Power-line crews need to take a light pilot rope over towers and, on other days, look for hot joints with a thermal camera. Both jobs start from a van on rough ground, often with one person. They need a quadcopter drone that packs into a crate and is made ready by hand. The propellers may come off for transport with a hand tool. The rope should find as little as possible to catch on.

Rope release and camera are the crew's own. Each hangs under the drone by four M3 screws on a 60 mm square, against a flat face, and plugs into an eight-contact GX16 socket for 12 V at 1 A, a CAN pair and Ethernet. The crew's battery has six cells, 22.2 V, 16 Ah, a mass of 1.9 kg and an XT90 plug. The drone holds position by satellite, flies by radio and is set up over USB-C. It must get home through light rain.

A small machine shop will build 150 a year. It doesn't work carbon sheet.

| Need | Target or limit |
|---|---|
| Payload, rope pull included | 1 kg |
| Drive power at full thrust | about 2,200 W at 22.2 V |
| Hover with payload | at least 15 min |
| Take-off mass, all included | at most 8 kg |
| Square swept by the propellers | at most 1,400 mm a side |
| Crate, inside, propellers off | 650 x 650 x 700 mm |
| Height of the payload's mounting face over the ground | at least 350 mm |
| Level landing | three times the weight |
| Weather | light rain |

---

## What 8 kg asks of four rotors

At the limit each rotor hovers at 8 x 9.81 / 4 = 19.6 N. A level landing at three times the weight puts 8 x 9.81 x 3 / 2 = 118 N on each side of the gear.

The pieces and leads of the empty aircraft add up to about 4.5 kg, so I work with 7.4 kg at take-off.

| Propeller | Result | Verdict |
|---|---|---|
| 15 inch | Hover power goes as 1/diameter: a third more than at 20 inch, so 15 min | no reserve |
| 20 inch, 508 mm | Rotors 707 mm apart sweep 707 + 508 = 1,215 mm | chosen |
| 28 inch, 711 mm | Neighbouring discs, 707 mm apart, overlap, and they sweep 1,418 mm | loses |

Hover takes about 0.45 N m at 3,850 rpm. That is 4 x 0.45 x 403 = 725 W at the shafts, or about 39 A from the pack with losses and avionics. Using 80% of 16 Ah gives 20 min.

## A metre of rotors in a 650 mm crate

| Arms | At these sizes | Verdict |
|---|---|---|
| Fold sideways | Neighbouring hinges are 273 mm apart, but an arm reaches 350 mm from its hinge and runs into the next | loses |
| Pull off | Four 25 A plugs to mate in the field, and loose arms | loses |
| Fold down | The motor box hangs 117 mm above the ground | chosen |

The folded arms fill the corners, so the gear has one leg in the middle of the right side and one on the left. Its skids set the packed size: 548 x 572 mm. Propellers left on would span about 720 mm with their blades level, and reach below the skids with their blades upright, so they come off, two screws each.

## A fold that thrust closes

Full thrust of 33 N, 307 mm from the hinge, makes 10.1 N m. I put the pin 9.2 mm below the arm's axis, so thrust presses the butt faces together near their top. With the contact 25 mm above it, the pin alone would carry about 400 N: 32 MPa of shear in a 4 mm shoulder.

An over-centre lever would lock quickly, but it stands out where a rope can catch. A round sleeve doesn't. It is a union nut with an M35 x 1.5 thread. At 3 N m by hand and a friction of 0.15 it pulls with about 550 N, which makes 550 x 0.0092 = 5 N m about the pin against the arm's 1.1 N m of weight. Four turns free it, and it then slides 21 mm to a stop ring. An O-ring keeps it from creeping.

| Axis | Needs | Has |
|---|---|---|
| Rotor, steady | 0.45 N m; 0.49 at 8 kg | 0.53 N m |
| Rotor, peak | 0.8 N m for 32 N of thrust | 0.8 N m at 25 A |
| Freed fold | 1.1 N m to hold the arm | 2 x 0.25 x 890 N x 4.36 mm = 1.9 N m of friction |

The rotor's needs are estimates, with 8% in hand at 8 kg and nothing at peak: a thrust stand must confirm them before release, or the motor must grow.

The rotors are direct-drive outrunners, each on two 5 x 13 x 4 bearings.

## Keeping the arms off the rotors' beat

In bending, a 25 x 23 carbon tube sees only 33 x 266 / 435 = 20 MPa at the socket's mouth, so vibration settles it. Hover shakes the arm at 64 Hz, or 60 Hz without payload. I estimate the first modes at 44 to 51 Hz. A stiffer tube would bring them closer to hover, so the wall stays at 1 mm. The rotors pass through these modes as they spool up, and the first aircraft gets a tap test. If a mode lies at a hover speed, the tube's layup must change.

## Stiff plates without carbon sheet

For the stiffness of 2 mm aluminium, phenolic laminate would need about 4.3 mm and weigh more. So the two load-bearing plates are aluminium: 2 mm below, where the radios shed heat, and 1.2 mm above. They stand 55 mm apart on corner blocks, pillars and leg anchors. Panels and autopilot tray carry little and are 2 mm phenolic.

## Legs, payload and battery

The legs lean 15 degrees. A level landing bends each with 118 x 109 mm = 12.9 N m at its bracket. On one skid end the same 118 N adds 118 x 280 mm = 33 N m crosswise, which makes 35.5 N m together. A 1 mm wall would see 131 MPa there, so legs and skids are 20 x 16 tube: 77 MPa, and 28 MPa in a level landing. The payload's face is a shallow drum, 405 mm above the ground. The battery lies on top, on two rails with a strap each.

The satellite receiver and compass stand 78 mm above the top plate, away from the battery's current. Their mast folds once its nut is undone.

## What each piece is made from

At 150 a year, general machining with jigs suits most pieces.

| Pieces | Material | Process | What it asks of the shape |
|---|---|---|---|
| Top and bottom plates, box lids, mast backing | 6061-T6 | laser-cut | flat, through holes |
| Deck rails | 7075-T6 | laser-cut | strap eyes cut in the flat |
| Panels, autopilot tray | phenolic laminate | routed | 2 mm, rounded inner corners |
| Corner blocks, anchors, motor boxes, leg brackets, tees | 6061-T6 | milled | radii in pockets |
| Panel rails | 6061-T6 | sawn | square bar |
| Fold roots, sockets, sleeves, stop rings, mast parts, propeller caps, deck posts | 6061-T6 | turned, milled where needed | round bodies |
| Pressure plates | stainless 304 | laser-cut | flat |
| Socket liners | acetal | turned | flared mouth |
| Belly mount | 5052-H32 | spun | round, even wall |
| Receiver case, lead clamps | PA12 | printed from powder | undercuts allowed |
| Gaskets | foam | laser-cut | flat rings |
| Skid caps | EPDM | moulded | parting at the end's rim |
| Power board | FR4 | etched, soldered | flat, 1.6 mm |

Bought: carbon tubes cut to drawing, motors, controllers, propellers, autopilot, radios, aerials, connectors, dampers, straps and fasteners.

## Leads through a moving hinge

Each arm takes a 14 AWG pair and a signal lead. They pass above the pin through a bushing and a flared liner. A fold draws 24 mm from a loop in the body that gives 45 mm. A clip in the body and a clamp in the motor box keep the pull off plugs and solder.

The battery feeds the board through 8 AWG leads. Separate 5 V and 12 V supplies are fused. Plugs with different numbers of ways keep the payload from being connected ahead of its fuse. The motor lines have no fuse, since a blown one would drop the aircraft. The arming button and a radio command stop all motors.

## Building and servicing

1. Fit payload socket, drum, board, radios and autopilot to the bottom plate.
2. Build each arm on its corner block. Turn the hinge screw in until the fold drags with about 2 N m.
3. Screw the arms in, plug them in and clip their leads.
4. Add panels, then legs and skids.
5. Plug in the top plate with its mast, close the body, and fit deck and propellers.

The top plate lifts on a loop of the receiver's lead. A motor comes off on its lid with its plug still on.

## Check against the brief

| Target | Verdict |
|---|---|
| Payload 1 kg | met by calculation: 4 x 32 = 128 N of thrust against 73 N of weight |
| About 2,200 W | met in bursts: 4 x 25 A x 22.2 V = 2,220 W |
| Hover 15 min | to be tested; estimate 20 min |
| 8 kg at take-off | to be weighed; estimate 7.4 kg |
| Swept square 1,400 mm | met: 1,215 mm |
| Crate 650 x 650 x 700 mm | met: 548 x 572 x 605 mm, mast up |
| Mounting face at 350 mm | met: 405 mm |
| Level landing at three times the weight | to be tested; 28 MPa in the legs |
| Light rain | to be tested |
| Payload's fixing, 12 V at 1 A, Ethernet | met: four M3 on a 60 mm square; 1 A and the video radio's 0.33 A from a 1.5 A supply; four contacts for Ethernet |
| CAN pair | not shown: two contacts reach the autopilot, but a CAN port must still be assigned |
| Crew's battery | XT90 and voltage match; its size must be asked for, to check rails and straps |
| Satellite hold, radio, USB-C | fitted, to be tested |

Weak spots:

- Full throttle asks 25 A of motors rated at 17 A steady, and 102 A of an inlet rated at 90 A steady and 120 A peak, so it is for bursts. How long both can bear it must be worked out before release, and the autopilot set to end the burst in time.
- The motor bearings have shields, not seals, and the floor has open vents. Gaskets and drain holes limit the harm, but this stays open: sealed bearings of the same size and a lacquered power board must come in before the rain test.
- A landing on one end of a skid bends the leg far more than a level one. Rough ground makes it likely, and a broken leg could tip turning propellers toward the crew: before release, leg, skid and their joints must bear 118 x 280 mm = 33 N m in a load test, with 118 N on one skid end.
- Removing the propellers means eight screws and a hand tool, which the brief allows. Sleeves and mast nut turn by hand.
- The rope still finds too much to catch on, so that need is missed: whip aerials, battery straps, skids and the receiver's mast with its looped lead can all hold it. That could pull the aircraft down, so before release all four must be covered or reshaped to let the rope slide off, and radio range and the arms' fold tested with the change. To be worked out are a cover to the size of the crew's battery, a guard for the mast and its lead, aerials without a hook that keep their range, and stays to the skid ends that clear the folding arms. The model has none of these yet.

design.py (build123d, millimetres) builds the pieces and their assembly, and ends with product, the parts list, where each made piece names the folder of its shop programs. Its other words: bodies: what moves as one, the first standing still; joins: how the copies of a body hold; joints: a tree, each at 0 in the pose drawn; after: joints that move first; holds_by: the pair that keeps a setting, or hand, or load; stops: copies that meet at the end of a range; cables: drawn only; order: each copy with the way it comes from, and how far; show: about six seconds of the product at work; comes_out: pulls right out; carries: the load of its use; yearly: how many are made in a year; spec: the ratings, loads, sizes and flows of such a product; drives: what moves each axis; tools: tool points with their payload; balances: it walks, flies, swims or balances. Part 1 of 4:

FILE: design.py
"""Folding quadcopter for line stringing and thermal inspection: X layout, screw-sleeve arm folds, fixed skids."""
import functools
import math

from build123d import *


# ---- Layout
MOTOR_S = 500  # body centre to rotor axis
Z_ARM = 476  # arm axes over the ground
ARM_ANGLES = (315, 45, 135, 225)  # front right, rear right, rear left, front left
SPIN = (-1, 1, -1, 1)  # 1 turns anticlockwise from above
BLADE_ANGLES = (36, -40, 42, -36)
SIDES = (0, 180)  # right and left leg

# ---- Threads and holes
PITCH = {2: 0.4, 2.5: 0.45, 3: 0.5, 4: 0.7}
CLEAR = {2: 2.4, 2.5: 2.9, 3: 3.4, 4: 4.5}
TAP_DEPTH = 7
LEAD_IN = 0.4
PIN_PRESS = 0.02  # a pin's hole is reamed this much under, and its m6 adds 0.008
THREAD_ALLOWANCE = 0.1  # on the pitch diameter of the lathe-cut threads, which are 6g and 6H once anodised

# ---- Body
BOTTOM_T, TOP_T = 2, 1.2
PLATE_T = 2
BODY_HALF = 129
CORNER_S = 155  # body centre to corner face
WALL_H = 55
WALL_IN = BODY_HALF - PLATE_T
CORNER_END = CORNER_S * math.sqrt(2) - BODY_HALF
PLATE_R, TOP_EDGE = 3, 0.3  # the top plate's rim is broken on both faces
Z_FLOOR, Z_CEILING = Z_ARM - WALL_H / 2, Z_ARM + WALL_H / 2
Z_UNDER, Z_TOP = Z_FLOOR - BOTTOM_T, Z_CEILING + TOP_T
PANEL_W, PANEL_H, PANEL_R = 180, 54.6, 1
PANEL_SCREW_X, PANEL_SCREW_Z = 82, 21
CORNER_SCREWS = ((122, 88), (120, 72), (88, 122), (72, 120))
BLOCK_WING_IN, BLOCK_WING_END, BLOCK_KNEE = 116.5, 67, 89
BLOCK_WEB, BLOCK_FLANGE, BLOCK_INSIDE_R, BLOCK_EDGE_R = 4, 10, 8, 2
RAIL_L, RAIL_W, RAIL_SCREW_X = 108, 6, 48
USB_X, USB_EARS, USB_WINDOW = -43, 16, (9.6, 4)  # USB-C panel socket
ARMING_X, ARMING_EARS, ARMING_HOLE = 54, 14, 6.5
INLET_AT, INLET_WINDOW, INLET_WINDOW_R, INLET_EARS, INLET_POLES, INLET_POST = (98, 8), (12, 23), 1, 32, 11, 50  # XT90 battery inlet
INLET_BODY, INLET_MOUTH, INLET_FLANGE_W, INLET_FLANGE_T, GASKET_SIZE, GASKET_R, GASKET_T = (11, 22), (8.6, 19.5), 17, 2.5, (17, 26), 4, 3.5  # the foam is squeezed to 2.5
LAMP_AT, LAMP_D, LAMP_HOLE, LAMP_PITCH, LAMP_L, LAMP_BEZEL = (99, 70), 8, 8.2, 0.75, 18, (10, 1.5)
MAST_GROMMET_AT, GROMMET_HOLE, GROMMET_FLANGE, GROMMET_BARB = (-58, 27), 12, (16, 2), (13.2, 2.5)  # the bare hole lets a signal plug through
VENT_W, VENT_PITCH, FLOOR_WINDOW_D = 11, 14, 72  # air in and water out, too narrow for a finger; the belly mount covers the window
VENT_ROWS = (((0, -96), 52, 90, 9), ((95, -47), 48, 0, 3), ((95, 47), 48, 0, 3), ((-92, -47), 54, 0, 3), ((-92, 47), 54, 0, 3))  # middle, length, angle, count
AERIAL_Z, REAR_AERIAL_X, SIDE_AERIAL_Y, SMA_HOLE, SMA_D = 457, -23, 36, 6.5, 6.35  # SMA, 1/4-36
AERIAL_REACH, WHIP_LEAN, WHIP = 35, 3, ((4.6, 0), (4.6, -171), (2.8, -198), (2, -263), (1.2, -264))  # radius, height

# ---- Battery deck
DECK_X, DECK_POST_X, DECK_POST_Y = 8, 56, 58
DECK_SIZE, DECK_T, DECK_R, DECK_NOTCH, DECK_HORN, DECK_RELIEF_L = (124, 30), 3, 2, (4, 17), 3, 94  # a notch at each end keeps the strap in line
DECK_EYE, DECK_EYE_X = 14, 37  # the strap comes up through two eyes, and the battery lies on its rubber face
POST_D, POST_H, THUMB_H, THUMB_L, THUMB_EDGE = 9, 10, 4, 20, 1
Z_DECK = Z_TOP + POST_H
STRAP_W, STRAP_T, STRAP_OUT = 16, 2, 13.5  # each strap passes under the ends of its rail, this far outside the posts
STRAP_Y, Z_STRAP = DECK_POST_Y + STRAP_OUT, Z_DECK - STRAP_T / 2
FRONT_LOOP = ((-65, 0, 8), (-58, 21, 12), (-43, 32, 16), (13, 28, 150), (38, 31, 50), (79, 19, 8), (74, 0, 8))  # corners: x, height, radius
REAR_LOOP = ((-63, 0, 4), (-55, 10, 20), (-30, 27, 30), (3, 28, 40), (48, 49, 26), (74, 31, 40), (85, 12, 12), (76, 0, 8))
WEAVE = [(DECK_X + DECK_EYE_X * k + x, z, 6) for k, x, z in ((1, 5, 0), (1, -5, DECK_T + STRAP_T), (-1, 5, DECK_T + STRAP_T), (-1, -5, 0))]
BUCKLE_SIZE = (17, 20, 5.5)
FRONT_BUCKLE, REAR_BUCKLE = (48, 28, 17), (64, 38, 35)  # x, height, slope

# ---- Fold joint; x runs outward from the corner face
ROOT_D, ROOT_TAPER_D, ROOT_TAPER_L, ROOT_STEP_D, ROOT_SHOULDER, ROOT_L = 44, 41, 16, 38, 21, 31
ROOT_FOOT_D, ROOT_FOOT, ROOT_FLARE = 47, 0.6, 2
SPIGOT_D, SPIGOT_L, SPIGOT_PLAY = 30, 3, 0.08
ROOT_BORE, ROOT_BORE_L, ROOT_RECESS_D, ROOT_RECESS = 27, 27, 34, (10, 19)
ROOT_PCD, ROOT_DOWEL_Y, ROOT_DOWEL_D, ROOT_DOWEL_L = 36, 18.5, 3, 8
FOLD_THREAD, FOLD_PITCH, FOLD_RELIEF_D, FOLD_RELIEF = 35, 1.5, 32.8, (22.5, 24.8)  # M35 x 1.5 on the root
ORING_BORE, ORING_CORD = 32, 1.5  # lies in the thread's relief, and keeps the sleeve from creeping
SLEEVE_BORE, SLEEVE_PLAY, SLEEVE_GAP, SLEEVE_MOUTH, SLEEVE_THREAD_END = 33.4, 0.1, 0.5, (35.2, 3.5), 11  # the gap to the root's shoulder never closes
LIP_BORE, LIP_T, SKIRT_BORE, RING_D, RING_L, RING_EDGE, RING_SEAT_D = 29.2, 2.5, 34.6, 34.2, 4, 1, 27.5
BARREL_D = SLEEVE_BORE - SLEEVE_PLAY
PIVOT_X, PIVOT_Z, PIN_D, PIN_L, PIN_BORE = 7, -9.2, 4, 12, 4.1  # from the butt face and the axis; the play lets the butt faces close
PIN_HEAD, PIN_THREAD, PIN_THREAD_L, PIN_NECK = (7, 3), 3, 5, (2.3, 0.8)  # a shoulder screw
PIN_SEAT, PIN_TAKE_UP = 2.2, 0.5  # its shoulder lies this deep in the thick ear, and this far off the floor: turning it sets the brake and takes up wear
EAR_R, EAR_GAP, EAR_FLAT, TONGUE_W, TONGUE_R, NOTCH_L, NOTCH_Z, NOTCH_R = 6, 10.6, 8.5, 10, 8, 13.3, -1.8, 2.2
LAND_Z = PIVOT_Z - PIVOT_X  # a flat under the socket, which meets the root's face when the arm is folded
HORN_Y, HORN_Z, HORN_L, HORN_PLAY, HORN_ROOM_Z = 10, 6, 4, 0.15, 2.3  # the brake holds the socket square between two horns, well to the sides of the leads, which stop a knock's roll at 0.4 degrees
WASHER_D, WASHER_BORE, WASHER_T, CUP_D, CUP_DEPTH, BOND_LINE = 12, 4.2, 1, 12.2, 0.7, 0.05  # a dry friction washer is bonded in a cup on each side of the tongue
BRAKE_T, BRAKE_PLAY = 1.5, 0.1  # the pressure plate, and the gap from its tail to the root's face
DISC_T, DISC_CONE, DISC_SQUEEZE = 0.6, 0.4, 0.25  # a nested pair gives 890 N: 1.9 N m of drag at a dry friction of 0.25, against the arm's 1.1
SOCKET_BARREL_L, SOCKET_STEM_D, SOCKET_FLOOR = 14.5, 29, 17
TUBE_DOWEL_D, TUBE_DOWEL_L, TUBE_DOWEL_X, TUBE_NOTCH_W = 2.5, 6, 2.5, 2.53  # clocks the tube by a notch in its end
WIRE_WAY_D, WIRE_WAY_Z, WIRE_WAY_EDGE = 12.7, 6, 0.3
BUSH_HEAD, BUSH_SEAT, BUSH_BORE, BUSH_L, BUSH_BARB, BUSH_FINGER = (14.7, 1.6), (15, 1.5), 9.5, 10.3, 0.5, (4, 6.4)  # a half-inch snap bushing lines the root's way
LINER_HEAD, LINER_SEAT, LINER_L, LINER_BORE, LINER_PRESS = (15.9, 3.5), (16, 3.7), 16.5, 9, 0.08  # a trumpet lines the socket's way
LINER_FLARE_R, LINER_FLARE_L = 8.5, 6.4  # the folded leads bend round it on three diameters
CLIP_AT, CLIP_POST, CLIP_D, CLIP_W, CLIP_T, CLIP_REACH, CLIP_SLIT = (86, 19), 12, 6, 10, 1.2, 11, 0.2  # a P-clip holds each arm's leads in the body, between plugs and slack
LOOP_R, LOOP_TURN, LOOP_SLOPE = 14, 195, 0.17  # the slack
SLEEVE_L, SLEEVE_BAND_D, SLEEVE_RIB_D, SLEEVE_END_D, SLEEVE_RIBS, RIB_RAMP = 55, 38.2, 40.6, 36.6, (8.5, 45.5), 2
FLUTES, FLUTE_ROOT_D, FLUTE_R, FLUTE_ARC = 10, 38.6, 4, 7
SLEEVE_TRAVEL = 27  # outward to the stop ring, where the hinge is free
SLEEVE_X, RING_X = ROOT_SHOULDER + SLEEVE_GAP, SOCKET_BARREL_L + LIP_T + SLEEVE_TRAVEL
SOCKET_L = RING_X + RING_L
BUTT_S = CORNER_S + ROOT_L

# ---- Arm and motor box; x runs outward from the rotor axis
TUBE_D, TUBE_BORE, TUBE_L, TUBE_SEAT = 25, 23, 260, 25.1  # the 1 mm wall keeps the arms' first modes under the rotors' hover speed
TUBE_S = BUTT_S + SOCKET_FLOOR
TUBE_END = TUBE_S + TUBE_L - MOTOR_S
BOX_X, BOX_W, BOX_H, BOX_NOSE_R, BOX_HEEL_R, BOX_EDGE_R = (-39, 43), 42, 30, 11, 2, 1
BOX_WALL, BOX_FLOOR, BOX_ROOM, BOX_BAY, BOX_BAY_W, BOX_ROOM_R, BOX_WAY_D = 2, 1.5, (-26, 30.5), -35, 21, 3.5, 22
LID_T, LID_RIM, LID_HEEL, LID_HEEL_R, LID_PLAY = 3, 1.2, -35.6, 3.5, 0.35
LID_SCREWS = ((35, 14), (35, -14), (-31, 15), (-31, -15))
LID_WAY_X, LID_NOTCH, LID_NOTCH_W, LID_NOTCH_R, LID_GROMMET_LIP = 34.5, 31, 13, 3, 1.2  # the motor's leads drop in at the nose
DRAINS, DRAIN_D = ((-22, 0), (36, 0)), 3
BOX_CORES, BOX_CORE_DEPTH = ((8, -31.5, 15.5), (6, 35, 14.7)), 18  # diameter, x and y of blind holes that lighten the four corners from below
COLLAR_D, COLLAR_END, LUG_W, LUG_Z, LUG_R, LUG_BEVEL = 29, -65, 12, -21, 3.2, 3
SLIT_W, SLIT_Z, PINCH_X, PINCH_Z = 2, -11.2, (-57.5, -47.5), -17.3
KEY_X, KEY_SEAT_Z, KEY_SEAT_W = -56, BOX_H / 2, 5
KEY_SLOT = (4.5, 2.7)  # in the tube: the key screw is free by 1 along it, and by half a degree round it
ESC_X, ESC_SIZE, PAD_T = 5, (44, 26, 9), 0.5
SUPPLY_D, SIGNAL_D, PHASE_D, LEAD_PITCH = 3.4, 1.6, 3, 3.5  # 14 AWG pair, signal lead, 16 AWG phases
Z_LEADS = BOX_FLOOR - BOX_H / 2 + PAD_T + ESC_SIZE[2] / 2
Z_CLAMP = Z_LEADS - SUPPLY_D / 2
CLAMP_X, CLAMP_SIZE, CLAMP_SCREW_Y, CLAMP_SQUEEZE = -30, (6, 20, 6), 7.4, 0.85  # it leaves the leads this share of their height
MR_SIZE, MR_WALL, MR_BODY, MR_NOSE, MR_POLES, MR_X = (20, 8.4), 1, 10, 6, 6, -3  # MR60 plug: three bullets in a keyed shell

# ---- Motor: 5008 outrunner; z rises from the lid
MOTOR_PCD, MOTOR_BASE_D, MOTOR_BASE_H, MOTOR_WINDOW_R, MOTOR_FOOT = 25, 35, 12, 10, (44, 9, 6)
BELL_D, BELL_Z, BELL_CROWN_D, BELL_SEAT_D, BELL_SEAT_Z, BELL_WINDOWS = 56, (13, 25), 26, 22, 33, 6
BELL_GROOVE_Z, BELL_GROOVE = 16.5, 0.5
STATOR_D, STATOR_Z, STATOR_BORE, SLOTS, POLES = 50, (15, 23), 17, 24, 28
TOOTH_W, TOOTH_ROOT_D, SHOE_T, SLOT_MOUTH = 2.4, 31, 1.2, 1.6
STATOR_HOLES, STATOR_HOLE_D, STATOR_HOLE_PCD = 12, 4, 23  # they lighten and cool the stator's hub
COIL = ((16, 0.5), (23.2, 1.45))  # radius and build at its two ends: it tapers with the slot, and leaves a way for the winding needle
YOKE_BORE, MAGNET_BORE = 53, 50.6  # the bell's steel ring carries the magnets' flux
BEARING_D, BEARING_W, BEARING_Z, SHAFT_D = 13, 4, (3, 23), 5  # 695ZZ
PILOT_D, SHAFT_TOP, PROP_SCREW_X = 4, 45.5, 6

# ---- Propeller: radius, leading edge y and z, trailing edge y and z, thickness
HUB_D, HUB_T, CAP_D, CAP_T, CAP_EDGE, SINK_D = 25, 6, 21, 3, 0.5, 6.8
BLADE = ((8, 8, 2.7, -8, 1.9, 4), (22, 8, 3.8, -8, 1.4, 4.2), (36, 10, 5, -13, -0.5, 4.2), (52, 13, 5.5, -23, -4.5, 3.8), (72, 15, 5.8, -28, -5.5, 3.6), (100, 15, 6, -27, -3.8, 3.2),
         (135, 14, 6, -25, -1.6, 2.8), (170, 12, 6, -22, 0.2, 2.4), (200, 10, 6, -19, 1.8, 2), (225, 7, 6, -15, 3.2, 1.7), (243, 4, 6, -10, 4.5, 1.3), (254, 0, 6, -4, 5.6, 0.8))
AEROFOIL = ((1, 0.06), (0.7, 0.48), (0.35, 0.68), (0.1, 0.44), (0, 0), (0.1, -0.26), (0.35, -0.32), (0.7, -0.16), (1, -0.06))  # share of chord, share of thickness

# ---- Landing gear; t runs up the leg from the skid's axis
LEG_LEAN, LEG_D, LEG_BORE, LEG_L, LEG_FOOT, LEG_SEAT = 15, 20, 16, 450, 10.5, 20.05  # the 2 mm wall is for a landing on one skid end
SKID_X, SKID_Z, SKID_L = 260, 14.5, 560
BRACKET_MOUTH, BRACKET_W, BRACKET_H, BRACKET_T, BRACKET_BEVEL = 421, 50, 52, 7, 2
BOSS_W, BOSS_L, BOSS_R, NECK_D, NECK_L = 25, 58, 4, 24.6, 9
BRACKET_LUG, BRACKET_LUG_OUT, BRACKET_LUG_R, BRACKET_PINCH, BRACKET_PINCH_OUT = (12, 42), 21, 4.2, (16.5, 24), 16.5
BRACKET_KEY_BOLT, TUBE_HOLE = 33, 3.1
SAW_W, SAW_D, SAW_OUT, SAW_END = 1.5, 50, 34, 40  # slit: width, saw, its distance from the leg's axis, where it stops
BRACKET_SCREW_Y, BRACKET_SCREW_Z = 19, 17
BRACKET_POCKET, BRACKET_POCKET_Z, BRACKET_POCKET_DEPTH, POCKET_R = (20, 22), 1, 12, 3.5
ANCHOR_T, ANCHOR_WINDOWS, ANCHOR_SCREW_X, ANCHOR_SCREW_Y = 8, ((28, 34), (40, 22)), 123, 8
TEE_D, TEE_L, TEE_H, TEE_LIP, TEE_SLIT, TEE_BOSS_D, TEE_WEB = 24.4, 40, 42, (25.6, 3), 1.2, 7.6, 8
TEE_NECK_D, TEE_WAY_D, TEE_SPOT_D = 24.2, 16, 7
TEE_KEY_BOLT, TEE_KEY_GRIP, TEE_PINCH_BOLT, TEE_PINCH_GRIP = 34, 23, (15.5, 14.5), 20
SKID_CAP_D, SKID_CAP_L, SKID_CAP_HEAD, SKID_CAP_MOUTH, SKID_CAP_END, SKID_CAP_EDGE, SKID_CAP_BORE, SKID_CAP_RIBS = 28, 34, 16, 23, 6, 2, 19.6, 10
SKID_CAP_DISH, SKID_CAP_PIP = (22, 0.7), 5

# ---- Receiver mast; z rises from the top plate
MAST_AT = (-80, 0)
FOOT_D, FOOT_T, FOOT_ARM_W, FOOT_HUB_D, FOOT_R, FOOT_SCREW_R = 32, 4, 8, 17, 2.2, 12
MAST_POST_D, MAST_POST_Z, MAST_PIVOT_Z, MAST_SLOT, MAST_PIN_D, MAST_PIN_L, MAST_PIN_BORE, MAST_PIN_LEAD = 9.9, 18, 14, 4.06, 2.5, 8, 2.55, 3.1
MAST_ORING_BORE, NUT_CUP = 9.5, (13.6, 1.2)  # an O-ring under the nut keeps it from creeping
BACKING_D, BACKING_BORE, BACKING_T = 36, 14, 3
STEM_D, STEM_PITCH, STEM_TONGUE, STEM_SHOULDER, STEM_TOP, STEM_FLOOR, STEM_PLAY = 6, 1, 4, 6.5, 17, 8, 0.1  # M6; from the pivot
NUT_D, NUT_H, NUT_STRAIGHT, NUT_BELLY, NUT_TOP_D, NUT_BORE, NUT_BORE_L, NUT_TRAVEL = 15.6, 27, 5, (13.4, 17), 8.4, 10, 16.5, 18
ROD_D, ROD_L, ROD_SEAT = 3.5, 60, 3.6
ROD_SQUARE, ROD_SQUARE_L, SEAT_SQUARE, SEAT_PILOT, CHIP_ROOM, CASE_SEAT = 2.46, 3, 2.5, 2.6, 1, 3.7  # the rod's square ends turn 1 degree in each seat, and so point the compass forward
CASE_W, CASE_R, CASE_Z, CASE_SEAM, CASE_H, CASE_WALL, CASE_CROWN_R = 62, 11, 78, 8, 21, 1.6, 5
CASE_BEAD, CASE_FACET, CASE_PAD, CASE_PAD_Y = (0.6, 1.2), (42, 9, 3.4), (28, 16, 0.8), 15  # the facet: width, run and drop
CASE_LAP, CASE_RIM_W, CASE_RIM_Z = 0.3, 3, 10  # the cover's skirt hangs outside the base's rim with this play
SEAL_T, SEAL_FITTED, CASE_DRAIN_D, CASE_DRAIN_X = 3, 2.15, 2, 24  # foam on the rim, and two holes in the floor through which the case breathes
CASE_BOSS_D, CASE_BOSS_L, CASE_SCREW, CASE_WAY_Y, CASE_WAY_D, GNSS_Z = 8.4, 5, 21, 10, 4, 7
GNSS_W, GNSS_T, GNSS_PATCH = 50, 1.6, (25, 25, 4)
RECEIVER_LEAD_D, TIE_W, TIE_T, TIE_HEAD = 2.8, 2.5, 1, (5, 4.7, 3.6)
LEAD_SLEEVE_AT, LEAD_SLEEVE_D, LEAD_SLEEVE_L = (22, 47, 27), 4.4, 15
LEAD_BIGHT_R, LEAD_BIGHT_DROOP = 10, 10  # with this bight 150 mm of lead lie between case and grommet, and the mast's fold needs 97

# ---- Belly mount
DRUM_D, DRUM_T, DRUM_R, DRUM_POST, DRUM_POST_R, DRUM_GAP = 105, 1.5, 3, 40, 44, 0.5
DRUM_VENTS, DRUM_VENT_D, DRUM_VENT_Z = 12, 2, 8
PAYLOAD_SQUARE, CLINCH_HOLE, DRUM_DRAIN_D, STUD_D, STUD_L = 60, 4.2, 8, 3, 10  # four M3 on a 60 mm square, in a face from which nothing stands out
PAYLOAD_SOCKET_AT, GX_THREAD, GX_HOLE, GX_FLANGE, GX_FRONT, GX_BACK, GX_CUPS, GX_PCD = (-82, 0), 16, 16.2, (19, 2.5), 11.5, 7.5, 4.5, 7.6  # GX16 socket beside the drum
Z_DRUM = Z_UNDER - DRUM_POST - DRUM_T

# ---- Avionics
BOARD_SIZE, BOARD_T, BOARD_R, BOARD_SCREW, BOARD_POST, BOARD_HOLE = (110, 100), 1.6, 3, (50, 45), 10, 3.2
Z_BOARD = Z_FLOOR + BOARD_POST + BOARD_T
XT_PINS_X, XT_Y, XT_POLES, XT_PIN_HOLE, XT_SIZE, XT_BACK, XT_BODY, XT_NOSE, XT_PLUG_L = 45, 30, 7.2, 2.7, (15.6, 8.2), 2, 8, 7.5, 16  # XT60
XT_LUG_X, XT_LUGS, XT_LUG_HOLE = 6, 13.5, 1.7  # XT60PW mounting lugs
PLUG_GRIP = 0.06
BATTERY_PAD_X, BATTERY_PAD_Y, BATTERY_HOLE = 46, 6, 4.2  # takes 8 AWG
BOARD_SOCKETS = ((-44, -13), (-44, 0), (-44, 13))  # JST GH: autopilot, payload, video radio
GH_PITCH, GH_PLUG_T, GH_PLUG_L, GH_WALL, GH_SOCKET_T, GH_SOCKET_H, GH_DEPTH = 1.25, 3, 6, 1, 4.4, 4.2, 3.2
SIGNAL_WAYS, SUPPLY_WAYS, PAYLOAD_WAYS, VIDEO_WAYS = 6, 4, 7, 5  # 5 V and signals, the video radio's 12 V, the payload's fused 12 V, Ethernet: none latches in another's socket
TRAY_SIZE, TRAY_R, TRAY_SCREW, TRAY_POST, TRAY_WINDOW, TAPE_T = (56, 128), 5, (22, 58), 15, (24, 12), 1
BUFFER_D, BUFFER_FOOT, BUFFER_GEL, BUFFER_CAP = 8, 1, 10, 5  # gel of 0.08 MPa: the 70 g tray bounces at 25 Hz and sways at 11, under the rotors' 64 and 128
BUFFER_H = BUFFER_FOOT + BUFFER_GEL + BUFFER_CAP
Z_TRAY = Z_FLOOR + TRAY_POST + BUFFER_H
PILOT_SIZE, PILOT_PORTS, PILOT_PITCH, PORT_Z = (44, 86, 16), 7, 11.5, 7
Z_PILOT = Z_TRAY + PLATE_T + TAPE_T
RADIO_SIZE, CONTROL_AT, VIDEO_AT = (54, 32, 13), (36, 92), (-34, 92)
SPACER_D, SPACER_THREAD = 6, 10

DOWN = (Align.CENTER, Align.CENTER, Align.MAX)
UP = (Align.CENTER, Align.CENTER, Align.MIN)


def turned_by(point, angle):
    c, s = math.cos(math.radians(angle)), math.sin(math.radians(angle))
    return (point[0] * c - point[1] * s, point[0] * s + point[1] * c)


def four(x, y, about=(0, 0)):
    return [(about[0] + i * x, about[1] + j * y) for j in (-1, 1) for i in (-1, 1)]


def on_circle(radius, count, start=0):
    return [turned_by((radius, 0), start + k * 360 / count) for k in range(count)]


def in_block(x, y):
    """A point of the body's plan, in the corner block's own frame."""
    along, across = turned_by((x, y), -45)
    return (along - CORNER_S, across)


def in_bracket(out, t):
    """A point beside the leg's axis, t above the bracket's mouth, as x and z from the side panel's middle."""
    x, z = turned_by((out, BRACKET_MOUTH + t), LEG_LEAN)
    return (SKID_X + x - BODY_HALF, SKID_Z + z - Z_ARM)


def outline(points, plane=Plane.XY):
    with BuildSketch(plane) as shape:
        with BuildLine():
            Polyline(*points, close=True)
        make_face()
    return shape.sketch


def drilled(d, depth):
    Cylinder(d / 2, depth, align=DOWN, mode=Mode.SUBTRACT)


def tapped(d, depth=TAP_DEPTH):
    drilled(d, depth)
    drilled(d - PITCH[d], depth + 3 * PITCH[d])


RAIL_SCREWS = four(RAIL_SCREW_X, WALL_IN - RAIL_W / 2, (DECK_X, 0))
ANCHOR_SCREWS = [turned_by((ANCHOR_SCREW_X, y), side) for side in SIDES for y in (-ANCHOR_SCREW_Y, ANCHOR_SCREW_Y)]
BLOCK_SCREWS = [turned_by(p, angle - 45) for angle in ARM_ANGLES for p in CORNER_SCREWS]
DECK_POSTS = four(DECK_POST_X, DECK_POST_Y, (DECK_X, 0))
FOOT_SCREWS = [(MAST_AT[0] + x, MAST_AT[1] + y) for x, y in on_circle(FOOT_SCREW_R, 4)]
DRUM_POSTS = on_circle(DRUM_POST_R, 4)
DRUM_VENT_WAYS = on_circle(1, DRUM_VENTS, 180 / DRUM_VENTS)
INLET_POSTS = [(INLET_AT[0], INLET_AT[1] + k * INLET_EARS / 2) for k in (-1, 1)]
TOP_HOLES = BLOCK_SCREWS + RAIL_SCREWS + ANCHOR_SCREWS + DECK_POSTS
BOTTOM_HOLES = BLOCK_SCREWS + DECK_POSTS + ANCHOR_SCREWS + four(*BOARD_SCREW) + four(*TRAY_SCREW) + INLET_POSTS + DRUM_POSTS + four(*CLIP_AT)
PANEL_HOLES = four(PANEL_SCREW_X, PANEL_SCREW_Z)
BRACKET_HOLES = four(BRACKET_SCREW_Y, BRACKET_SCREW_Z)
PORT_SCREWS = [(x + k * ears / 2, 0) for x, ears in ((USB_X, USB_EARS), (ARMING_X, ARMING_EARS)) for k in (-1, 1)]
MOTOR_SCREWS = on_circle(MOTOR_PCD / 2, 4, 45)
CLAMP_SCREWS = [(CLAMP_X, k * CLAMP_SCREW_Y) for k in (-1, 1)]
ROOT_SCREWS = on_circle(ROOT_PCD / 2, 4, 45)
XT_PINS = [(x, y + k * XT_POLES / 2) for x, y in four(XT_PINS_X, XT_Y) for k in (-1, 1)]
XT_LUG_HOLES = [(x, y + k * XT_LUGS / 2) for x, y in four(XT_PINS_X + XT_LUG_X, XT_Y) for k in (-1, 1)]


# ======== Body

def body_plan():
    with BuildSketch() as plan:
        Rectangle(2 * BODY_HALF, 2 * BODY_HALF)
        chamfer(plan.vertices(), BODY_HALF - CORNER_END)
        fillet(plan.vertices(), PLATE_R)
    return plan.sketch


def make_top_plate():
    with BuildPart() as plate:
        extrude(body_plan(), TOP_T)
        chamfer(plate.edges().filter_by(Plane.XY), TOP_EDGE)
        with Locations(*TOP_HOLES):
            Hole(CLEAR[3] / 2)
        with Locations(*FOOT_SCREWS):
            Hole(CLEAR[2.5] / 2)
        with Locations(LAMP_AT):
            Hole(LAMP_HOLE / 2)
        with Locations(MAST_GROMMET_AT):
            Hole(GROMMET_HOLE / 2)
        extrude(Pos(*INLET_AT) * inlet_plan(*INLET_WINDOW), TOP_T, mode=Mode.SUBTRACT)  # keyed: the inlet goes in one way round only
    return plate.part


def make_bottom_plate():
    """Carries battery and payload, and is the radios' heat sink."""
    with BuildPart() as plate:
        extrude(body_plan(), BOTTOM_T)
        with Locations(*BOTTOM_HOLES):
            Hole(CLEAR[3] / 2)
        with Locations(PAYLOAD_SOCKET_AT):
            Hole(GX_HOLE / 2)
        with BuildSketch():
            Circle(FLOOR_WINDOW_D / 2)
            for middle, length, angle, count in VENT_ROWS:
                with Locations(Location(middle, angle)), GridLocations(0, VENT_PITCH, 1, count):
                    SlotOverall(length, VENT_W)
        extrude(amount=BOTTOM_T, mode=Mode.SUBTRACT)
    return plate.part


def panel_plan():
    with BuildSketch() as plan:
        RectangleRounded(PANEL_W, PANEL_H, PANEL_R)
        with Locations(*PANEL_HOLES):
            Circle(CLEAR[3] / 2, mode=Mode.SUBTRACT)
    return plan.sketch


def make_front_panel():
    with BuildPart() as panel:
        extrude(panel_plan(), PLATE_T)
        with BuildSketch():
            with Locations((USB_X, 0)):
                SlotOverall(*USB_WINDOW)
        extrude(amount=PLATE_T, mode=Mode.SUBTRACT)
        with Locations((ARMING_X, 0)):
            Hole(ARMING_HOLE / 2)
        with Locations(*PORT_SCREWS):
            Hole(CLEAR[2] / 2)
    return panel.part


def make_rear_panel():
    with BuildPart() as panel:
        extrude(panel_plan(), PLATE_T)
        with Locations((-REAR_AERIAL_X, AERIAL_Z - Z_ARM)):
            Hole(SMA_HOLE / 2)
    return panel.part


def make_left_panel():
    with BuildPart() as panel:
        extrude(panel_plan(), PLATE_T)
        with Locations(*BRACKET_HOLES):
            Hole(CLEAR[4] / 2)
    return panel.part


def make_right_panel():
    with BuildPart() as panel:
        add(make_left_panel())
        with Locations((SIDE_AERIAL_Y, AERIAL_Z - Z_ARM)):
            Hole(SMA_HOLE / 2)
    return panel.part


def block_plan():
    half = [(WALL_IN, CORNER_END + PLATE_T), (WALL_IN, BLOCK_WING_END), (BLOCK_WING_IN, BLOCK_WING_END), (BLOCK_WING_IN, BLOCK_KNEE)]
    with BuildSketch() as plan:
        add(outline([in_block(x, y) for x, y in half] + [in_block(y, x) for x, y in reversed(half)]))
        rows = plan.vertices().group_by(Axis.X)
        fillet(rows[2], BLOCK_INSIDE_R)
        rows = plan.vertices().group_by(Axis.X)
        fillet(rows[0] + rows[1], BLOCK_EDGE_R)
    return plan.sketch


def make_corner_block():
    """Spaces the two plates, carries a fold root on its web and two panels on its wings."""
    with BuildPart() as block:
        extrude(block_plan(), WALL_H / 2, both=True)
        with Locations((-BLOCK_WEB, 0, 0)):
            Box(WALL_H, PANEL_W, WALL_H - 2 * BLOCK_FLANGE, align=(Align.MAX, Align.CENTER, Align.CENTER), mode=Mode.SUBTRACT)
        with Locations(Plane.YZ):
            drilled(SPIGOT_D, BLOCK_WEB)
            with Locations((0, 0, -LEAD_IN)):
                Cone(SPIGOT_D / 2, SPIGOT_D / 2 + LEAD_IN, LEAD_IN, align=UP, mode=Mode.SUBTRACT)
            with Locations(*ROOT_SCREWS):
                drilled(CLEAR[3], BLOCK_WEB)
            with Locations((ROOT_DOWEL_Y, 0)):
                drilled(ROOT_DOWEL_D + 0.1, BLOCK_WEB)
        for way in (1, -1):
            with Locations(*[Plane((*in_block(*p), way * WALL_H / 2), z_dir=(0, 0, way)) for p in CORNER_SCREWS]):
                tapped(3)
            x, y = in_block(WALL_IN, PANEL_SCREW_X)
            with Locations(*[Plane((x, way * y, z), z_dir=(1, -way, 0)) for z in (-PANEL_SCREW_Z, PANEL_SCREW_Z)]):
                tapped(3)
    return block.part


def make_panel_rail():
    """Stiffens the top plate's free edge and backs the panel against a plug's push."""
    with BuildPart() as rail:
        Box(RAIL_L, RAIL_W, RAIL_W, align=UP)
        with GridLocations(2 * RAIL_SCREW_X, 0, 2, 1):
            Hole(3 / 2)
    return rail.part


def make_leg_anchor():
    """Stands between the plates behind a side panel, and takes the leg's moment into both."""
    with BuildPart() as anchor:
        with BuildSketch():
            Rectangle(BRACKET_W, WALL_H)
            for size in ANCHOR_WINDOWS:
                RectangleRounded(*size, POCKET_R, mode=Mode.SUBTRACT)
        extrude(amount=ANCHOR_T)
        with Locations(*BRACKET_HOLES):
            Hole(4 / 2)
        with Locations(*[Plane((x, way * WALL_H / 2, ANCHOR_T / 2), z_dir=(0, way, 0)) for way in (-1, 1) for x in (-ANCHOR_SCREW_Y, ANCHOR_SCREW_Y)]):
            tapped(3)
    return anchor.part


def make_deck_rail():
    """The battery lies across two of these, and a strap goes round battery and rail; y = 0 is the strap's line, and two ears reach in to the posts."""
    with BuildPart() as rail:
        with BuildSketch() as plan:
            with Locations((0, -DECK_NOTCH[1] / 2 - DECK_HORN)):
                Rectangle(*DECK_SIZE, align=(Align.CENTER, Align.MIN))
            with Locations((0, DECK_NOTCH[1] / 2 + DECK_HORN)):
                Rectangle(DECK_RELIEF_L, DECK_SIZE[1], align=(Align.CENTER, Align.MIN), mode=Mode.SUBTRACT)
            fillet(plan.vertices(), DECK_R)
            with GridLocations(DECK_SIZE[0], 0, 2, 1):
                RectangleRounded(2 * DECK_NOTCH[0], DECK_NOTCH[1], DECK_R / 4, mode=Mode.SUBTRACT)
            with GridLocations(2 * DECK_EYE_X, 0, 2, 1):
                RectangleRounded(DECK_EYE, DECK_NOTCH[1], DECK_R / 4, mode=Mode.SUBTRACT)
        extrude(amount=DECK_T)
        with Locations((0, STRAP_OUT)), GridLocations(2 * DECK_POST_X, 0, 2, 1):
            Hole(CLEAR[3] / 2)
    return rail.part


def make_deck_post():
    with BuildPart() as post:
        Cylinder(POST_D / 2, POST_H, align=UP)
        Hole(CLEAR[3] / 2)
    return post.part


def make_thumb_screw():
    with BuildPart() as screw:
        Cylinder(POST_D / 2, THUMB_H, align=UP)
        chamfer(screw.edges().sort_by(Axis.Z)[-1], THUMB_EDGE)
        Cylinder(3 / 2, THUMB_L, align=DOWN)
        with BuildSketch(Plane.XY.offset(THUMB_H)):
            RegularPolygon(2.5 / 2, 6, major_radius=False)
        extrude(amount=-2.5, mode=Mode.SUBTRACT)
    return screw.part


def strap_face(loop, side):
    """What one face of a strap encloses: side 1 is its outer face, -1 its inner one."""
    with BuildSketch() as face:
        add(outline([(x, z) for x, z, _ in reversed(loop)]))
        for x, z, radius in loop:
            fillet(face.vertices().sort_by_distance((x, z))[0], radius)
        offset(amount=side * STRAP_T / 2)
    return Plane.XZ * face.sketch


def make_strap(loop, buckle):
    """An empty hook-and-loop strap, threaded through its rail and closed through its buckle."""
    with BuildPart() as strap:
        extrude(strap_face(loop, 1), STRAP_W / 2, both=True)
        extrude(strap_face(loop, -1), STRAP_W, both=True, mode=Mode.SUBTRACT)
        with BuildSketch(Plane.XZ):
            with Locations(buckle[:2]):
                RectangleRounded(BUCKLE_SIZE[0], BUCKLE_SIZE[2], 1.5, rotation=-buckle[2])
        extrude(amount=BUCKLE_SIZE[1] / 2, both=True)
    return strap.part


def make_belly_mount():
    with BuildPart() as drum:
        Cylinder(DRUM_D / 2, DRUM_T + DRUM_POST - DRUM_GAP, align=UP)
        fillet(drum.edges().sort_by(Axis.Z)[0], DRUM_R + DRUM_T)
        offset(amount=-DRUM_T, openings=drum.faces().sort_by(Axis.Z)[-1])
        Hole(DRUM_DRAIN_D / 2)
        with Locations(*DRUM_POSTS):
            Hole(STUD_D / 2)
        with Locations(*four(PAYLOAD_SQUARE / 2, PAYLOAD_SQUARE / 2)):
            Hole(CLINCH_HOLE / 2)
        with Locations(*[Plane((x * DRUM_D / 2, y * DRUM_D / 2, DRUM_VENT_Z), z_dir=(x, y, 0)) for x, y in DRUM_VENT_WAYS]):
            drilled(DRUM_VENT_D, 2 * DRUM_T)
    return drum.part


# ======== Fold joint; profiles are (x, radius)

SPIGOT_R = (SPIGOT_D - SPIGOT_PLAY) / 2
EAR_END = ROOT_L + PIVOT_X + EAR_R
NOSE_R = BARREL_D / 2 - LEAD_IN
THREAD_BEVEL = 1
ROOT_NOSE = [(EAR_END, NOSE_R), (ROOT_L, NOSE_R), (ROOT_L - THREAD_BEVEL, FOLD_THREAD / 2), (ROOT_SHOULDER, FOLD_THREAD / 2)]
ROOT_BOSS = [(ROOT_SHOULDER, ROOT_STEP_D / 2 - LEAD_IN), (ROOT_SHOULDER - LEAD_IN, ROOT_STEP_D / 2), (ROOT_TAPER_L + 1, ROOT_STEP_D / 2), (ROOT_TAPER_L, ROOT_TAPER_D / 2),
             (ROOT_FLARE, ROOT_D / 2), (ROOT_FOOT, ROOT_FOOT_D / 2), (0, ROOT_FOOT_D / 2)]
ROOT_SPIGOT = [(0, SPIGOT_R), (LEAD_IN - SPIGOT_L, SPIGOT_R), (-SPIGOT_L, SPIGOT_R - LEAD_IN)]
ROOT_INSIDE = [(-SPIGOT_L, ROOT_BORE / 2), (ROOT_BORE_L, ROOT_BORE / 2), (ROOT_BORE_L, 0)]
ROOT_DOWEL_DEPTH = ROOT_DOWEL_L - SPIGOT_L + 1
PIN_END_Y, PIN_HEAD_BORE, PIN_SEAT_D = EAR_GAP / 2 + PIN_SEAT, PIN_HEAD[0] + 0.1, PIN_D + 0.05
DISCS_Y = PIN_END_Y - PIN_L + 2 * DISC_T + DISC_CONE - DISC_SQUEEZE  # where the springs' rim bears on the pressure plate
WEB_Y = (DISCS_Y + BRAKE_T + WASHER_T, TONGUE_W / 2 - CUP_DEPTH - BOND_LINE)  # the floors of the tongue's two cups; the washer on the thick ear centres the socket
BRAKE_ROOM_Y, BRAKE_ROOM_R = WEB_Y[0] - CUP_DEPTH, NOTCH_L - PIVOT_X


def across(y, x):
    """On the hinge's axis, looking in from the side that the pin comes from."""
    return Plane((x, y, PIVOT_Z), z_dir=(0, -1, 0))


def wire_way(seat, depth):
    """With a seat for its liner's head, which keeps that from bearing when the butt faces close."""
    drilled(WIRE_WAY_D, depth)
    drilled(*seat)
    Cone(seat[0] / 2, seat[0] / 2 + WIRE_WAY_EDGE, WIRE_WAY_EDGE, align=DOWN, mode=Mode.SUBTRACT)


def make_fold_root():
    """The fixed half: a thread for the sleeve, two ears low on its butt face, so that thrust shuts the joint, and two horns high on it."""
    with BuildPart() as root:
        revolve(outline(ROOT_NOSE + ROOT_BOSS + ROOT_SPIGOT + ROOT_INSIDE + [(EAR_END, 0)]), Axis.X)
        with BuildSketch():
            with Locations((FOLD_RELIEF[0], FOLD_RELIEF_D / 2)):
                Rectangle(FOLD_RELIEF[1] - FOLD_RELIEF[0], ORING_CORD, align=Align.MIN)
            with Locations((ROOT_RECESS[0], 0)):
                Rectangle(ROOT_RECESS[1] - ROOT_RECESS[0], ROOT_RECESS_D / 2, align=Align.MIN)
        revolve(axis=Axis.X, mode=Mode.SUBTRACT)
        with BuildSketch(Plane.XZ):
            with Locations((ROOT_L, 0)):
                Rectangle(ROOT_L, ROOT_D, align=(Align.MIN, Align.CENTER))
            with Locations((ROOT_L, PIVOT_Z)):
                SlotCenterToCenter(2 * PIVOT_X, 2 * EAR_R, mode=Mode.SUBTRACT)
        extrude(amount=ROOT_D / 2, both=True, mode=Mode.SUBTRACT)
        with Locations((ROOT_L, 0, 0)):
            Box(ROOT_L, EAR_GAP, ROOT_D, align=(Align.MIN, Align.CENTER, Align.CENTER), mode=Mode.SUBTRACT)
        with Locations((ROOT_L, -EAR_FLAT, 0)):
            Box(ROOT_L, ROOT_D, ROOT_D, align=(Align.MIN, Align.MAX, Align.CENTER), mode=Mode.SUBTRACT)
        with BuildSketch(Plane.YZ.offset(ROOT_L)):
            Circle(NOSE_R)
            with Locations((0, HORN_Z)):
                Rectangle(ROOT_D, NOSE_R, align=(Align.CENTER, Align.MIN), mode=Mode.INTERSECT)
            Rectangle(2 * HORN_Y, ROOT_D, mode=Mode.SUBTRACT)
        extrude(amount=HORN_L)
        with Locations(Plane.YZ.offset(ROOT_L)), Locations((0, WIRE_WAY_Z)):
            wire_way(BUSH_SEAT, ROOT_L - ROOT_BORE_L)
        with Locations(across(-EAR_FLAT, ROOT_L + PIVOT_X)):
            drilled(PIN_HEAD_BORE, EAR_FLAT)
            drilled(PIN_SEAT_D, EAR_FLAT + PIN_END_Y + PIN_TAKE_UP)
            drilled(PIN_THREAD, ROOT_D)
            Cone(PIN_HEAD_BORE / 2, PIN_HEAD_BORE / 2 + LEAD_IN, LEAD_IN, align=DOWN, mode=Mode.SUBTRACT)
        with Locations(Plane((0, 0, 0), x_dir=(0, 1, 0), z_dir=(-1, 0, 0))):
            with Locations(*ROOT_SCREWS):
                tapped(3)
            with Locations((ROOT_DOWEL_Y, 0)):
                drilled(ROOT_DOWEL_D - PIN_PRESS, ROOT_DOWEL_DEPTH)
                drilled(ROOT_DOWEL_D - 0.2, ROOT_DOWEL_DEPTH + 1)
    return root.part


SOCKET_STEM = [(SOCKET_L, RING_SEAT_D / 2 - 0.3), (SOCKET_L - 0.3, RING_SEAT_D / 2), (RING_X, RING_SEAT_D / 2), (RING_X, SOCKET_STEM_D / 2), (SOCKET_BARREL_L, SOCKET_STEM_D / 2)]
SOCKET_BARREL = [(SOCKET_BARREL_L, BARREL_D / 2 - 0.3), (SOCKET_BARREL_L - 0.3, BARREL_D / 2), (0, BARREL_D / 2)]
SOCKET_INSIDE = [(SOCKET_L, TUBE_SEAT / 2 + LEAD_IN), (SOCKET_L - LEAD_IN, TUBE_SEAT / 2), (SOCKET_FLOOR, TUBE_SEAT / 2), (SOCKET_FLOOR, 0)]
HORN_ROOM_Y, HORN_ROOM_L = HORN_Y - HORN_PLAY, HORN_L + 0.5


def notch_plan(y, z):
    """Room on each side beyond y, and from z away from the axis: below for the root's ears, above for its horns."""
    with BuildSketch() as plan:
        with Locations(*[(k * (y + BARREL_D / 2), z + math.copysign(BARREL_D / 2, z)) for k in (-1, 1)]):
            RectangleRounded(BARREL_D, BARREL_D, NOTCH_R)
    return plan.sketch


def brake_room_plan():
    """Open toward the butt face and the land, since the pressure plate's tail stays with the root."""
    with BuildSketch() as plan:
        with Locations((PIVOT_X + BRAKE_ROOM_R, PIVOT_Z + BRAKE_ROOM_R)):
            Rectangle(BARREL_D, BARREL_D, align=Align.MAX)
        fillet(plan.vertices().sort_by_distance((BARREL_D, BARREL_D))[0], BRAKE_ROOM_R)
    return plan.sketch

def make_tube_socket():
    """The moving half: a tongue on the hinge pin, two flanks for the root's horns, the shoulder that the sleeve pulls on, and the seat of the arm tube."""
    with BuildPart() as socket:
        revolve(outline(SOCKET_STEM + SOCKET_BARREL + [(0, 0)] + SOCKET_INSIDE[::-1]), Axis.X)
        extrude(Plane.YZ * notch_plan(TONGUE_W / 2, NOTCH_Z), NOTCH_L, mode=Mode.SUBTRACT)
        extrude(Plane.YZ * notch_plan(HORN_ROOM_Y, HORN_ROOM_Z), HORN_ROOM_L, mode=Mode.SUBTRACT)
        for k in (-1, 1):
            lead_in = [(0, k * (HORN_ROOM_Y - LEAD_IN)), (LEAD_IN, k * HORN_ROOM_Y), (0, k * HORN_ROOM_Y)]
            extrude(outline(lead_in, Plane.XY.offset(HORN_ROOM_Z + NOTCH_R)), BARREL_D, dir=(0, 0, 1), mode=Mode.SUBTRACT)
        with BuildSketch(Plane.XZ):
            with Locations((0, LAND_Z)):
                Rectangle(2 * TONGUE_R, 2 * TONGUE_R)
                Rectangle(SOCKET_L, TONGUE_R, align=(Align.MIN, Align.MAX))
            with Locations((TONGUE_R, TONGUE_R + LAND_Z)):
                Circle(TONGUE_R, mode=Mode.SUBTRACT)
        extrude(amount=TONGUE_W, both=True, mode=Mode.SUBTRACT)
        with Locations(Plane((0, 0, WIRE_WAY_Z), z_dir=(-1, 0, 0))):
            wire_way(LINER_SEAT, SOCKET_FLOOR)
        extrude(Plane.XZ.offset(-BRAKE_ROOM_Y) * brake_room_plan(), BARREL_D, mode=Mode.SUBTRACT)
        with Locations(across(BRAKE_ROOM_Y, PIVOT_X)):
            CounterBoreHole(PIN_BORE / 2, CUP_D / 2, CUP_DEPTH)
        with Locations(across(WEB_Y[1], PIVOT_X)):
            drilled(CUP_D, BARREL_D)
        with Locations(Plane.XZ.offset(SOCKET_STEM_D / 2)), Locations((SOCKET_FLOOR + TUBE_DOWEL_X, 0)):
            drilled(TUBE_DOWEL_D - PIN_PRESS, TUBE_DOWEL_L / 2)
    return socket.part


RING_BORE = RING_SEAT_D + 0.1
RING_OUTSIDE = [(0, RING_D / 2 - LEAD_IN), (LEAD_IN, RING_D / 2), (RING_L - RING_EDGE, RING_D / 2), (RING_L, RING_D / 2 - RING_EDGE)]
RING_INSIDE = [(0, RING_BORE / 2 + 0.3), (0.3, RING_BORE / 2), (RING_L, RING_BORE / 2)]


def make_stop_ring():
    """Bonded on the socket's end behind the sleeve's lip, it keeps the undone sleeve from sliding down the arm."""
    with BuildPart() as ring:
        revolve(outline(RING_OUTSIDE + RING_INSIDE[::-1]), Axis.X)
    return ring.part


def make_hinge_pin():
    """Its shoulder ends on z = 0."""
    with BuildPart() as pin:
        with Locations((0, 0, PIN_L)):
            Cylinder(PIN_HEAD[0] / 2, PIN_HEAD[1], align=UP)
        Cylinder(PIN_D / 2, PIN_L, align=UP)
        Cylinder(PIN_NECK[0] / 2, PIN_NECK[1], align=DOWN)
        with Locations((0, 0, -PIN_THREAD_L)):
            Cylinder(PIN_THREAD / 2, PIN_THREAD_L - PIN_NECK[1], align=UP)
        ends = pin.edges().group_by(Axis.Z)
        chamfer(ends[0] + ends[-1], 0.3)
        with BuildSketch(Plane.XY.offset(PIN_L + PIN_HEAD[1])):
            RegularPolygon(2 / 2, 6, major_radius=False)
        extrude(amount=-PIN_HEAD[1] / 2, mode=Mode.SUBTRACT)
    return pin.part


def make_pressure_plate():
    """Spreads the springs' force over the inner washer; its square tail stands at the root's face, so that it can't turn with the arm."""
    with BuildPart() as plate:
        with BuildSketch():
            Circle(WASHER_D / 2)
            Rectangle(PIVOT_X - BRAKE_PLAY, WASHER_D, align=(Align.MAX, Align.CENTER))
        extrude(amount=BRAKE_T)
        Hole(WASHER_BORE / 2)
    return plate.part


def make_disc_spring():
    """Unloaded, with its outer edge on z = 0."""
    with BuildPart() as disc:
        revolve(outline([(WASHER_D / 2, 0), (WASHER_D / 2, DISC_T), (WASHER_BORE / 2, DISC_T + DISC_CONE), (WASHER_BORE / 2, DISC_CONE)], Plane.XZ), Axis.Z)
    return disc.part


def make_snap_bushing():
    """Its head stands on z = 0, and two fingers catch behind the root's wall."""
    shank, tail, wall = WIRE_WAY_D / 2 - 0.05, BUSH_HEAD[1] - BUSH_L, ROOT_L - ROOT_BORE_L - BUSH_SEAT[1]
    width, length = BUSH_FINGER
    with BuildPart() as bushing:
        Cylinder(BUSH_HEAD[0] / 2, BUSH_HEAD[1], align=UP)
        Cylinder(shank, -tail, align=DOWN)
        chamfer(bushing.edges().sort_by(Axis.Z)[0], LEAD_IN)
        barb = WIRE_WAY_D / 2 + BUSH_BARB
        extrude(outline([(-barb, -wall), (barb, -wall), (shank - 0.5, -length), (0.5 - shank, -length)], Plane.XZ), width / 2, both=True)
        Hole(BUSH_BORE / 2)
        ends = bushing.edges().filter_by(GeomType.CIRCLE).group_by(SortBy.RADIUS)[0]
        fillet(ends, 1)
        with BuildSketch(Plane.YZ):
            Rectangle(width + 1.2, length + 0.6, align=(Align.CENTER, Align.MAX))
            with Locations((0, -0.6)):
                Rectangle(width, length, align=(Align.CENTER, Align.MAX), mode=Mode.SUBTRACT)
        extrude(amount=BUSH_HEAD[0], both=True, mode=Mode.SUBTRACT)
    return bushing.part


LINER_R, LINER_FLARE_CENTRE = (WIRE_WAY_D + LINER_PRESS) / 2, (LINER_FLARE_L, LINER_BORE / 2 + LINER_FLARE_R)
LINER_MOUTH = (0, LINER_FLARE_CENTRE[1] - math.sqrt(LINER_FLARE_R ** 2 - LINER_FLARE_L ** 2))
LINER_OUTSIDE = [(0, LINER_HEAD[0] / 2), (LINER_HEAD[1], LINER_HEAD[0] / 2), (LINER_HEAD[1], LINER_R), (LINER_L - LEAD_IN, LINER_R), (LINER_L, LINER_R - LEAD_IN)]
LINER_THROAT = [(LINER_L, LINER_BORE / 2 + LEAD_IN), (LINER_L - LEAD_IN, LINER_BORE / 2), (LINER_FLARE_L, LINER_BORE / 2)]


def make_socket_liner():
    """A trumpet, over which the leads slide and bend as the arm folds."""
    with BuildPart() as liner:
        with BuildSketch():
            with BuildLine():
                Polyline(LINER_MOUTH, *LINER_OUTSIDE, *LINER_THROAT)
                TangentArc(LINER_THROAT[-1], LINER_MOUTH, tangent=(-1, 0))
            make_face()
        revolve(axis=Axis.X)
    return liner.part


def make_lead_clip():
    """Its screw stands on the z axis, and the leads pass along x."""
    eye = (CLIP_REACH, CLIP_D / 2 + CLIP_T)
    with BuildPart() as clip:
        with BuildSketch():
            Circle(CLIP_W / 2)
            Rectangle(CLIP_W, CLIP_REACH, align=(Align.CENTER, Align.MIN))
        extrude(amount=2 * CLIP_T + CLIP_SLIT)
        with Locations(Plane.YZ), Locations(eye):
            Cylinder(CLIP_D / 2 + CLIP_T, CLIP_W)
            Hole(CLIP_D / 2)
        with Locations((0, CLIP_REACH, CLIP_T)):
            Box(CLIP_W, CLIP_REACH + CLIP_W, CLIP_SLIT, align=(Align.CENTER, Align.MAX, Align.MIN), mode=Mode.SUBTRACT)
        Hole(CLEAR[3] / 2)
    return clip.part


LIP_X = ROOT_L + SOCKET_BARREL_L - SLEEVE_X
SLEEVE_BAND = [(0, SLEEVE_BAND_D / 2 - LEAD_IN), (LEAD_IN, SLEEVE_BAND_D / 2), (SLEEVE_RIBS[0], SLEEVE_BAND_D / 2), (SLEEVE_RIBS[0] + RIB_RAMP, SLEEVE_RIB_D / 2)]
SLEEVE_END = [(SLEEVE_RIBS[1] - RIB_RAMP, SLEEVE_RIB_D / 2), (SLEEVE_RIBS[1], SLEEVE_END_D / 2), (SLEEVE_L - 0.3, SLEEVE_END_D / 2), (SLEEVE_L, SLEEVE_END_D / 2 - 0.3)]
SLEEVE_SEAL = [(0, SLEEVE_MOUTH[0] / 2 + 0.3), (0.8, SLEEVE_MOUTH[0] / 2), (SLEEVE_MOUTH[1], SLEEVE_MOUTH[0] / 2)]
SLEEVE_THREAD = [(SLEEVE_MOUTH[1], FOLD_THREAD / 2), (SLEEVE_THREAD_END, FOLD_THREAD / 2), (SLEEVE_THREAD_END, SLEEVE_BORE / 2)]
SLEEVE_LIP = [(LIP_X, SLEEVE_BORE / 2), (LIP_X, LIP_BORE / 2 + 0.3), (LIP_X + 0.3, LIP_BORE / 2), (LIP_X + LIP_T, LIP_BORE / 2)]
SLEEVE_SKIRT = [(LIP_X + LIP_T, SKIRT_BORE / 2), (SLEEVE_L, SKIRT_BORE / 2)]


def make_lock_sleeve():
    """A union nut: it screws onto the root, and its lip pulls the socket's butt face against the root's, with 550 N at 3 N m."""
    with BuildPart() as sleeve:
        revolve(outline(SLEEVE_BAND + SLEEVE_END + (SLEEVE_SEAL + SLEEVE_THREAD + SLEEVE_LIP + SLEEVE_SKIRT)[::-1]), Axis.X)
        with BuildSketch(Plane.YZ):
            with PolarLocations(0, FLUTES):
                SlotArc(Edge.make_circle(FLUTE_ROOT_D / 2 + FLUTE_R, start_angle=-FLUTE_ARC / 2, end_angle=FLUTE_ARC / 2), 2 * FLUTE_R)
        extrude(amount=SLEEVE_L, mode=Mode.SUBTRACT)
    return sleeve.part


# ======== Arm

def make_tube(d, bore, length, *cross_holes):
    """Rolled carbon tube; a cross hole is (distance from the end, angle, diameter, depth)."""
    with BuildPart() as tube:
        with BuildSketch():
            Circle(d / 2)
            Circle(bore / 2, mode=Mode.SUBTRACT)
        extrude(amount=length)
        for place, angle, size, depth in cross_holes:  # the tube's supplier cuts and drills it to drawing
            with Locations(Plane((*turned_by((d / 2, 0), angle), place), z_dir=(*turned_by((1, 0), angle), 0))):
                drilled(size, depth)
    return tube.part


def make_arm_tube():
    """Its notch and the key screw's slot are cut in one clamping, which sets the motor upright; the slot's length takes up the tube's tolerance."""
    with BuildPart() as tube:
        add(make_tube(TUBE_D, TUBE_BORE, TUBE_L))
        with BuildSketch(Plane.YZ):
            with Locations((0, MOTOR_S + KEY_X - TUBE_S)):
                SlotOverall(*KEY_SLOT, rotation=90)
        extrude(amount=-TUBE_D, mode=Mode.SUBTRACT)
        with BuildSketch(Plane.XZ):
            SlotCenterToCenter(2 * TUBE_DOWEL_X + 1, TUBE_NOTCH_W, rotation=90)
            add(outline([(-TUBE_NOTCH_W / 2 - LEAD_IN, 0), (TUBE_NOTCH_W / 2 + LEAD_IN, 0), (0, TUBE_NOTCH_W / 2 + LEAD_IN)]))
        extrude(amount=TUBE_D, mode=Mode.SUBTRACT)
    return tube.part


def box_plan(heel, rim, heel_r):
    """The motor box from above, or what lies a rim inside it."""
    with BuildSketch() as plan:
        with Locations((heel, 0)):
            Rectangle(BOX_X[1] - rim - heel, BOX_W - 2 * rim, align=(Align.MIN, Align.CENTER))
        fillet(plan.vertices().group_by(Axis.X)[-1], BOX_NOSE_R - rim)
        fillet(plan.vertices().group_by(Axis.X)[0], heel_r)
    return plan.sketch


def room_plan(bay):
    """The controller's room, with a narrower way through it from bay to the nose."""
    with BuildSketch() as plan:
        for (start, end), width in ((BOX_ROOM, BOX_W - 2 * BOX_WALL), ((bay, BOX_X[1] - BOX_WALL), BOX_BAY_W)):
            with Locations((start, 0)):
                Rectangle(end - start, width, align=(Align.MIN, Align.CENTER))
        fillet(plan.vertices(), BOX_ROOM_R)
    return plan.sketch


def collar_plan():
    """A lug below for the pinch screws, and a low crest above that gives the key screw its thread."""
    corner = (KEY_SEAT_W / 2, KEY_SEAT_Z)
    x, z = turned_by((COLLAR_D / 2, 0), math.degrees(math.atan2(corner[1], corner[0]) - math.acos(COLLAR_D / 2 / math.hypot(*corner))))
    with BuildSketch() as plan:
        Circle(COLLAR_D / 2)
        add(outline([(0, 0), (x, z), corner, (-corner[0], corner[1]), (-x, z)]))
        Rectangle(LUG_W, -LUG_Z, align=(Align.CENTER, Align.MAX))
        fillet([v for v in plan.vertices() if LUG_Z + 1 < v.Y < -1], LUG_R)
    return plan.sketch
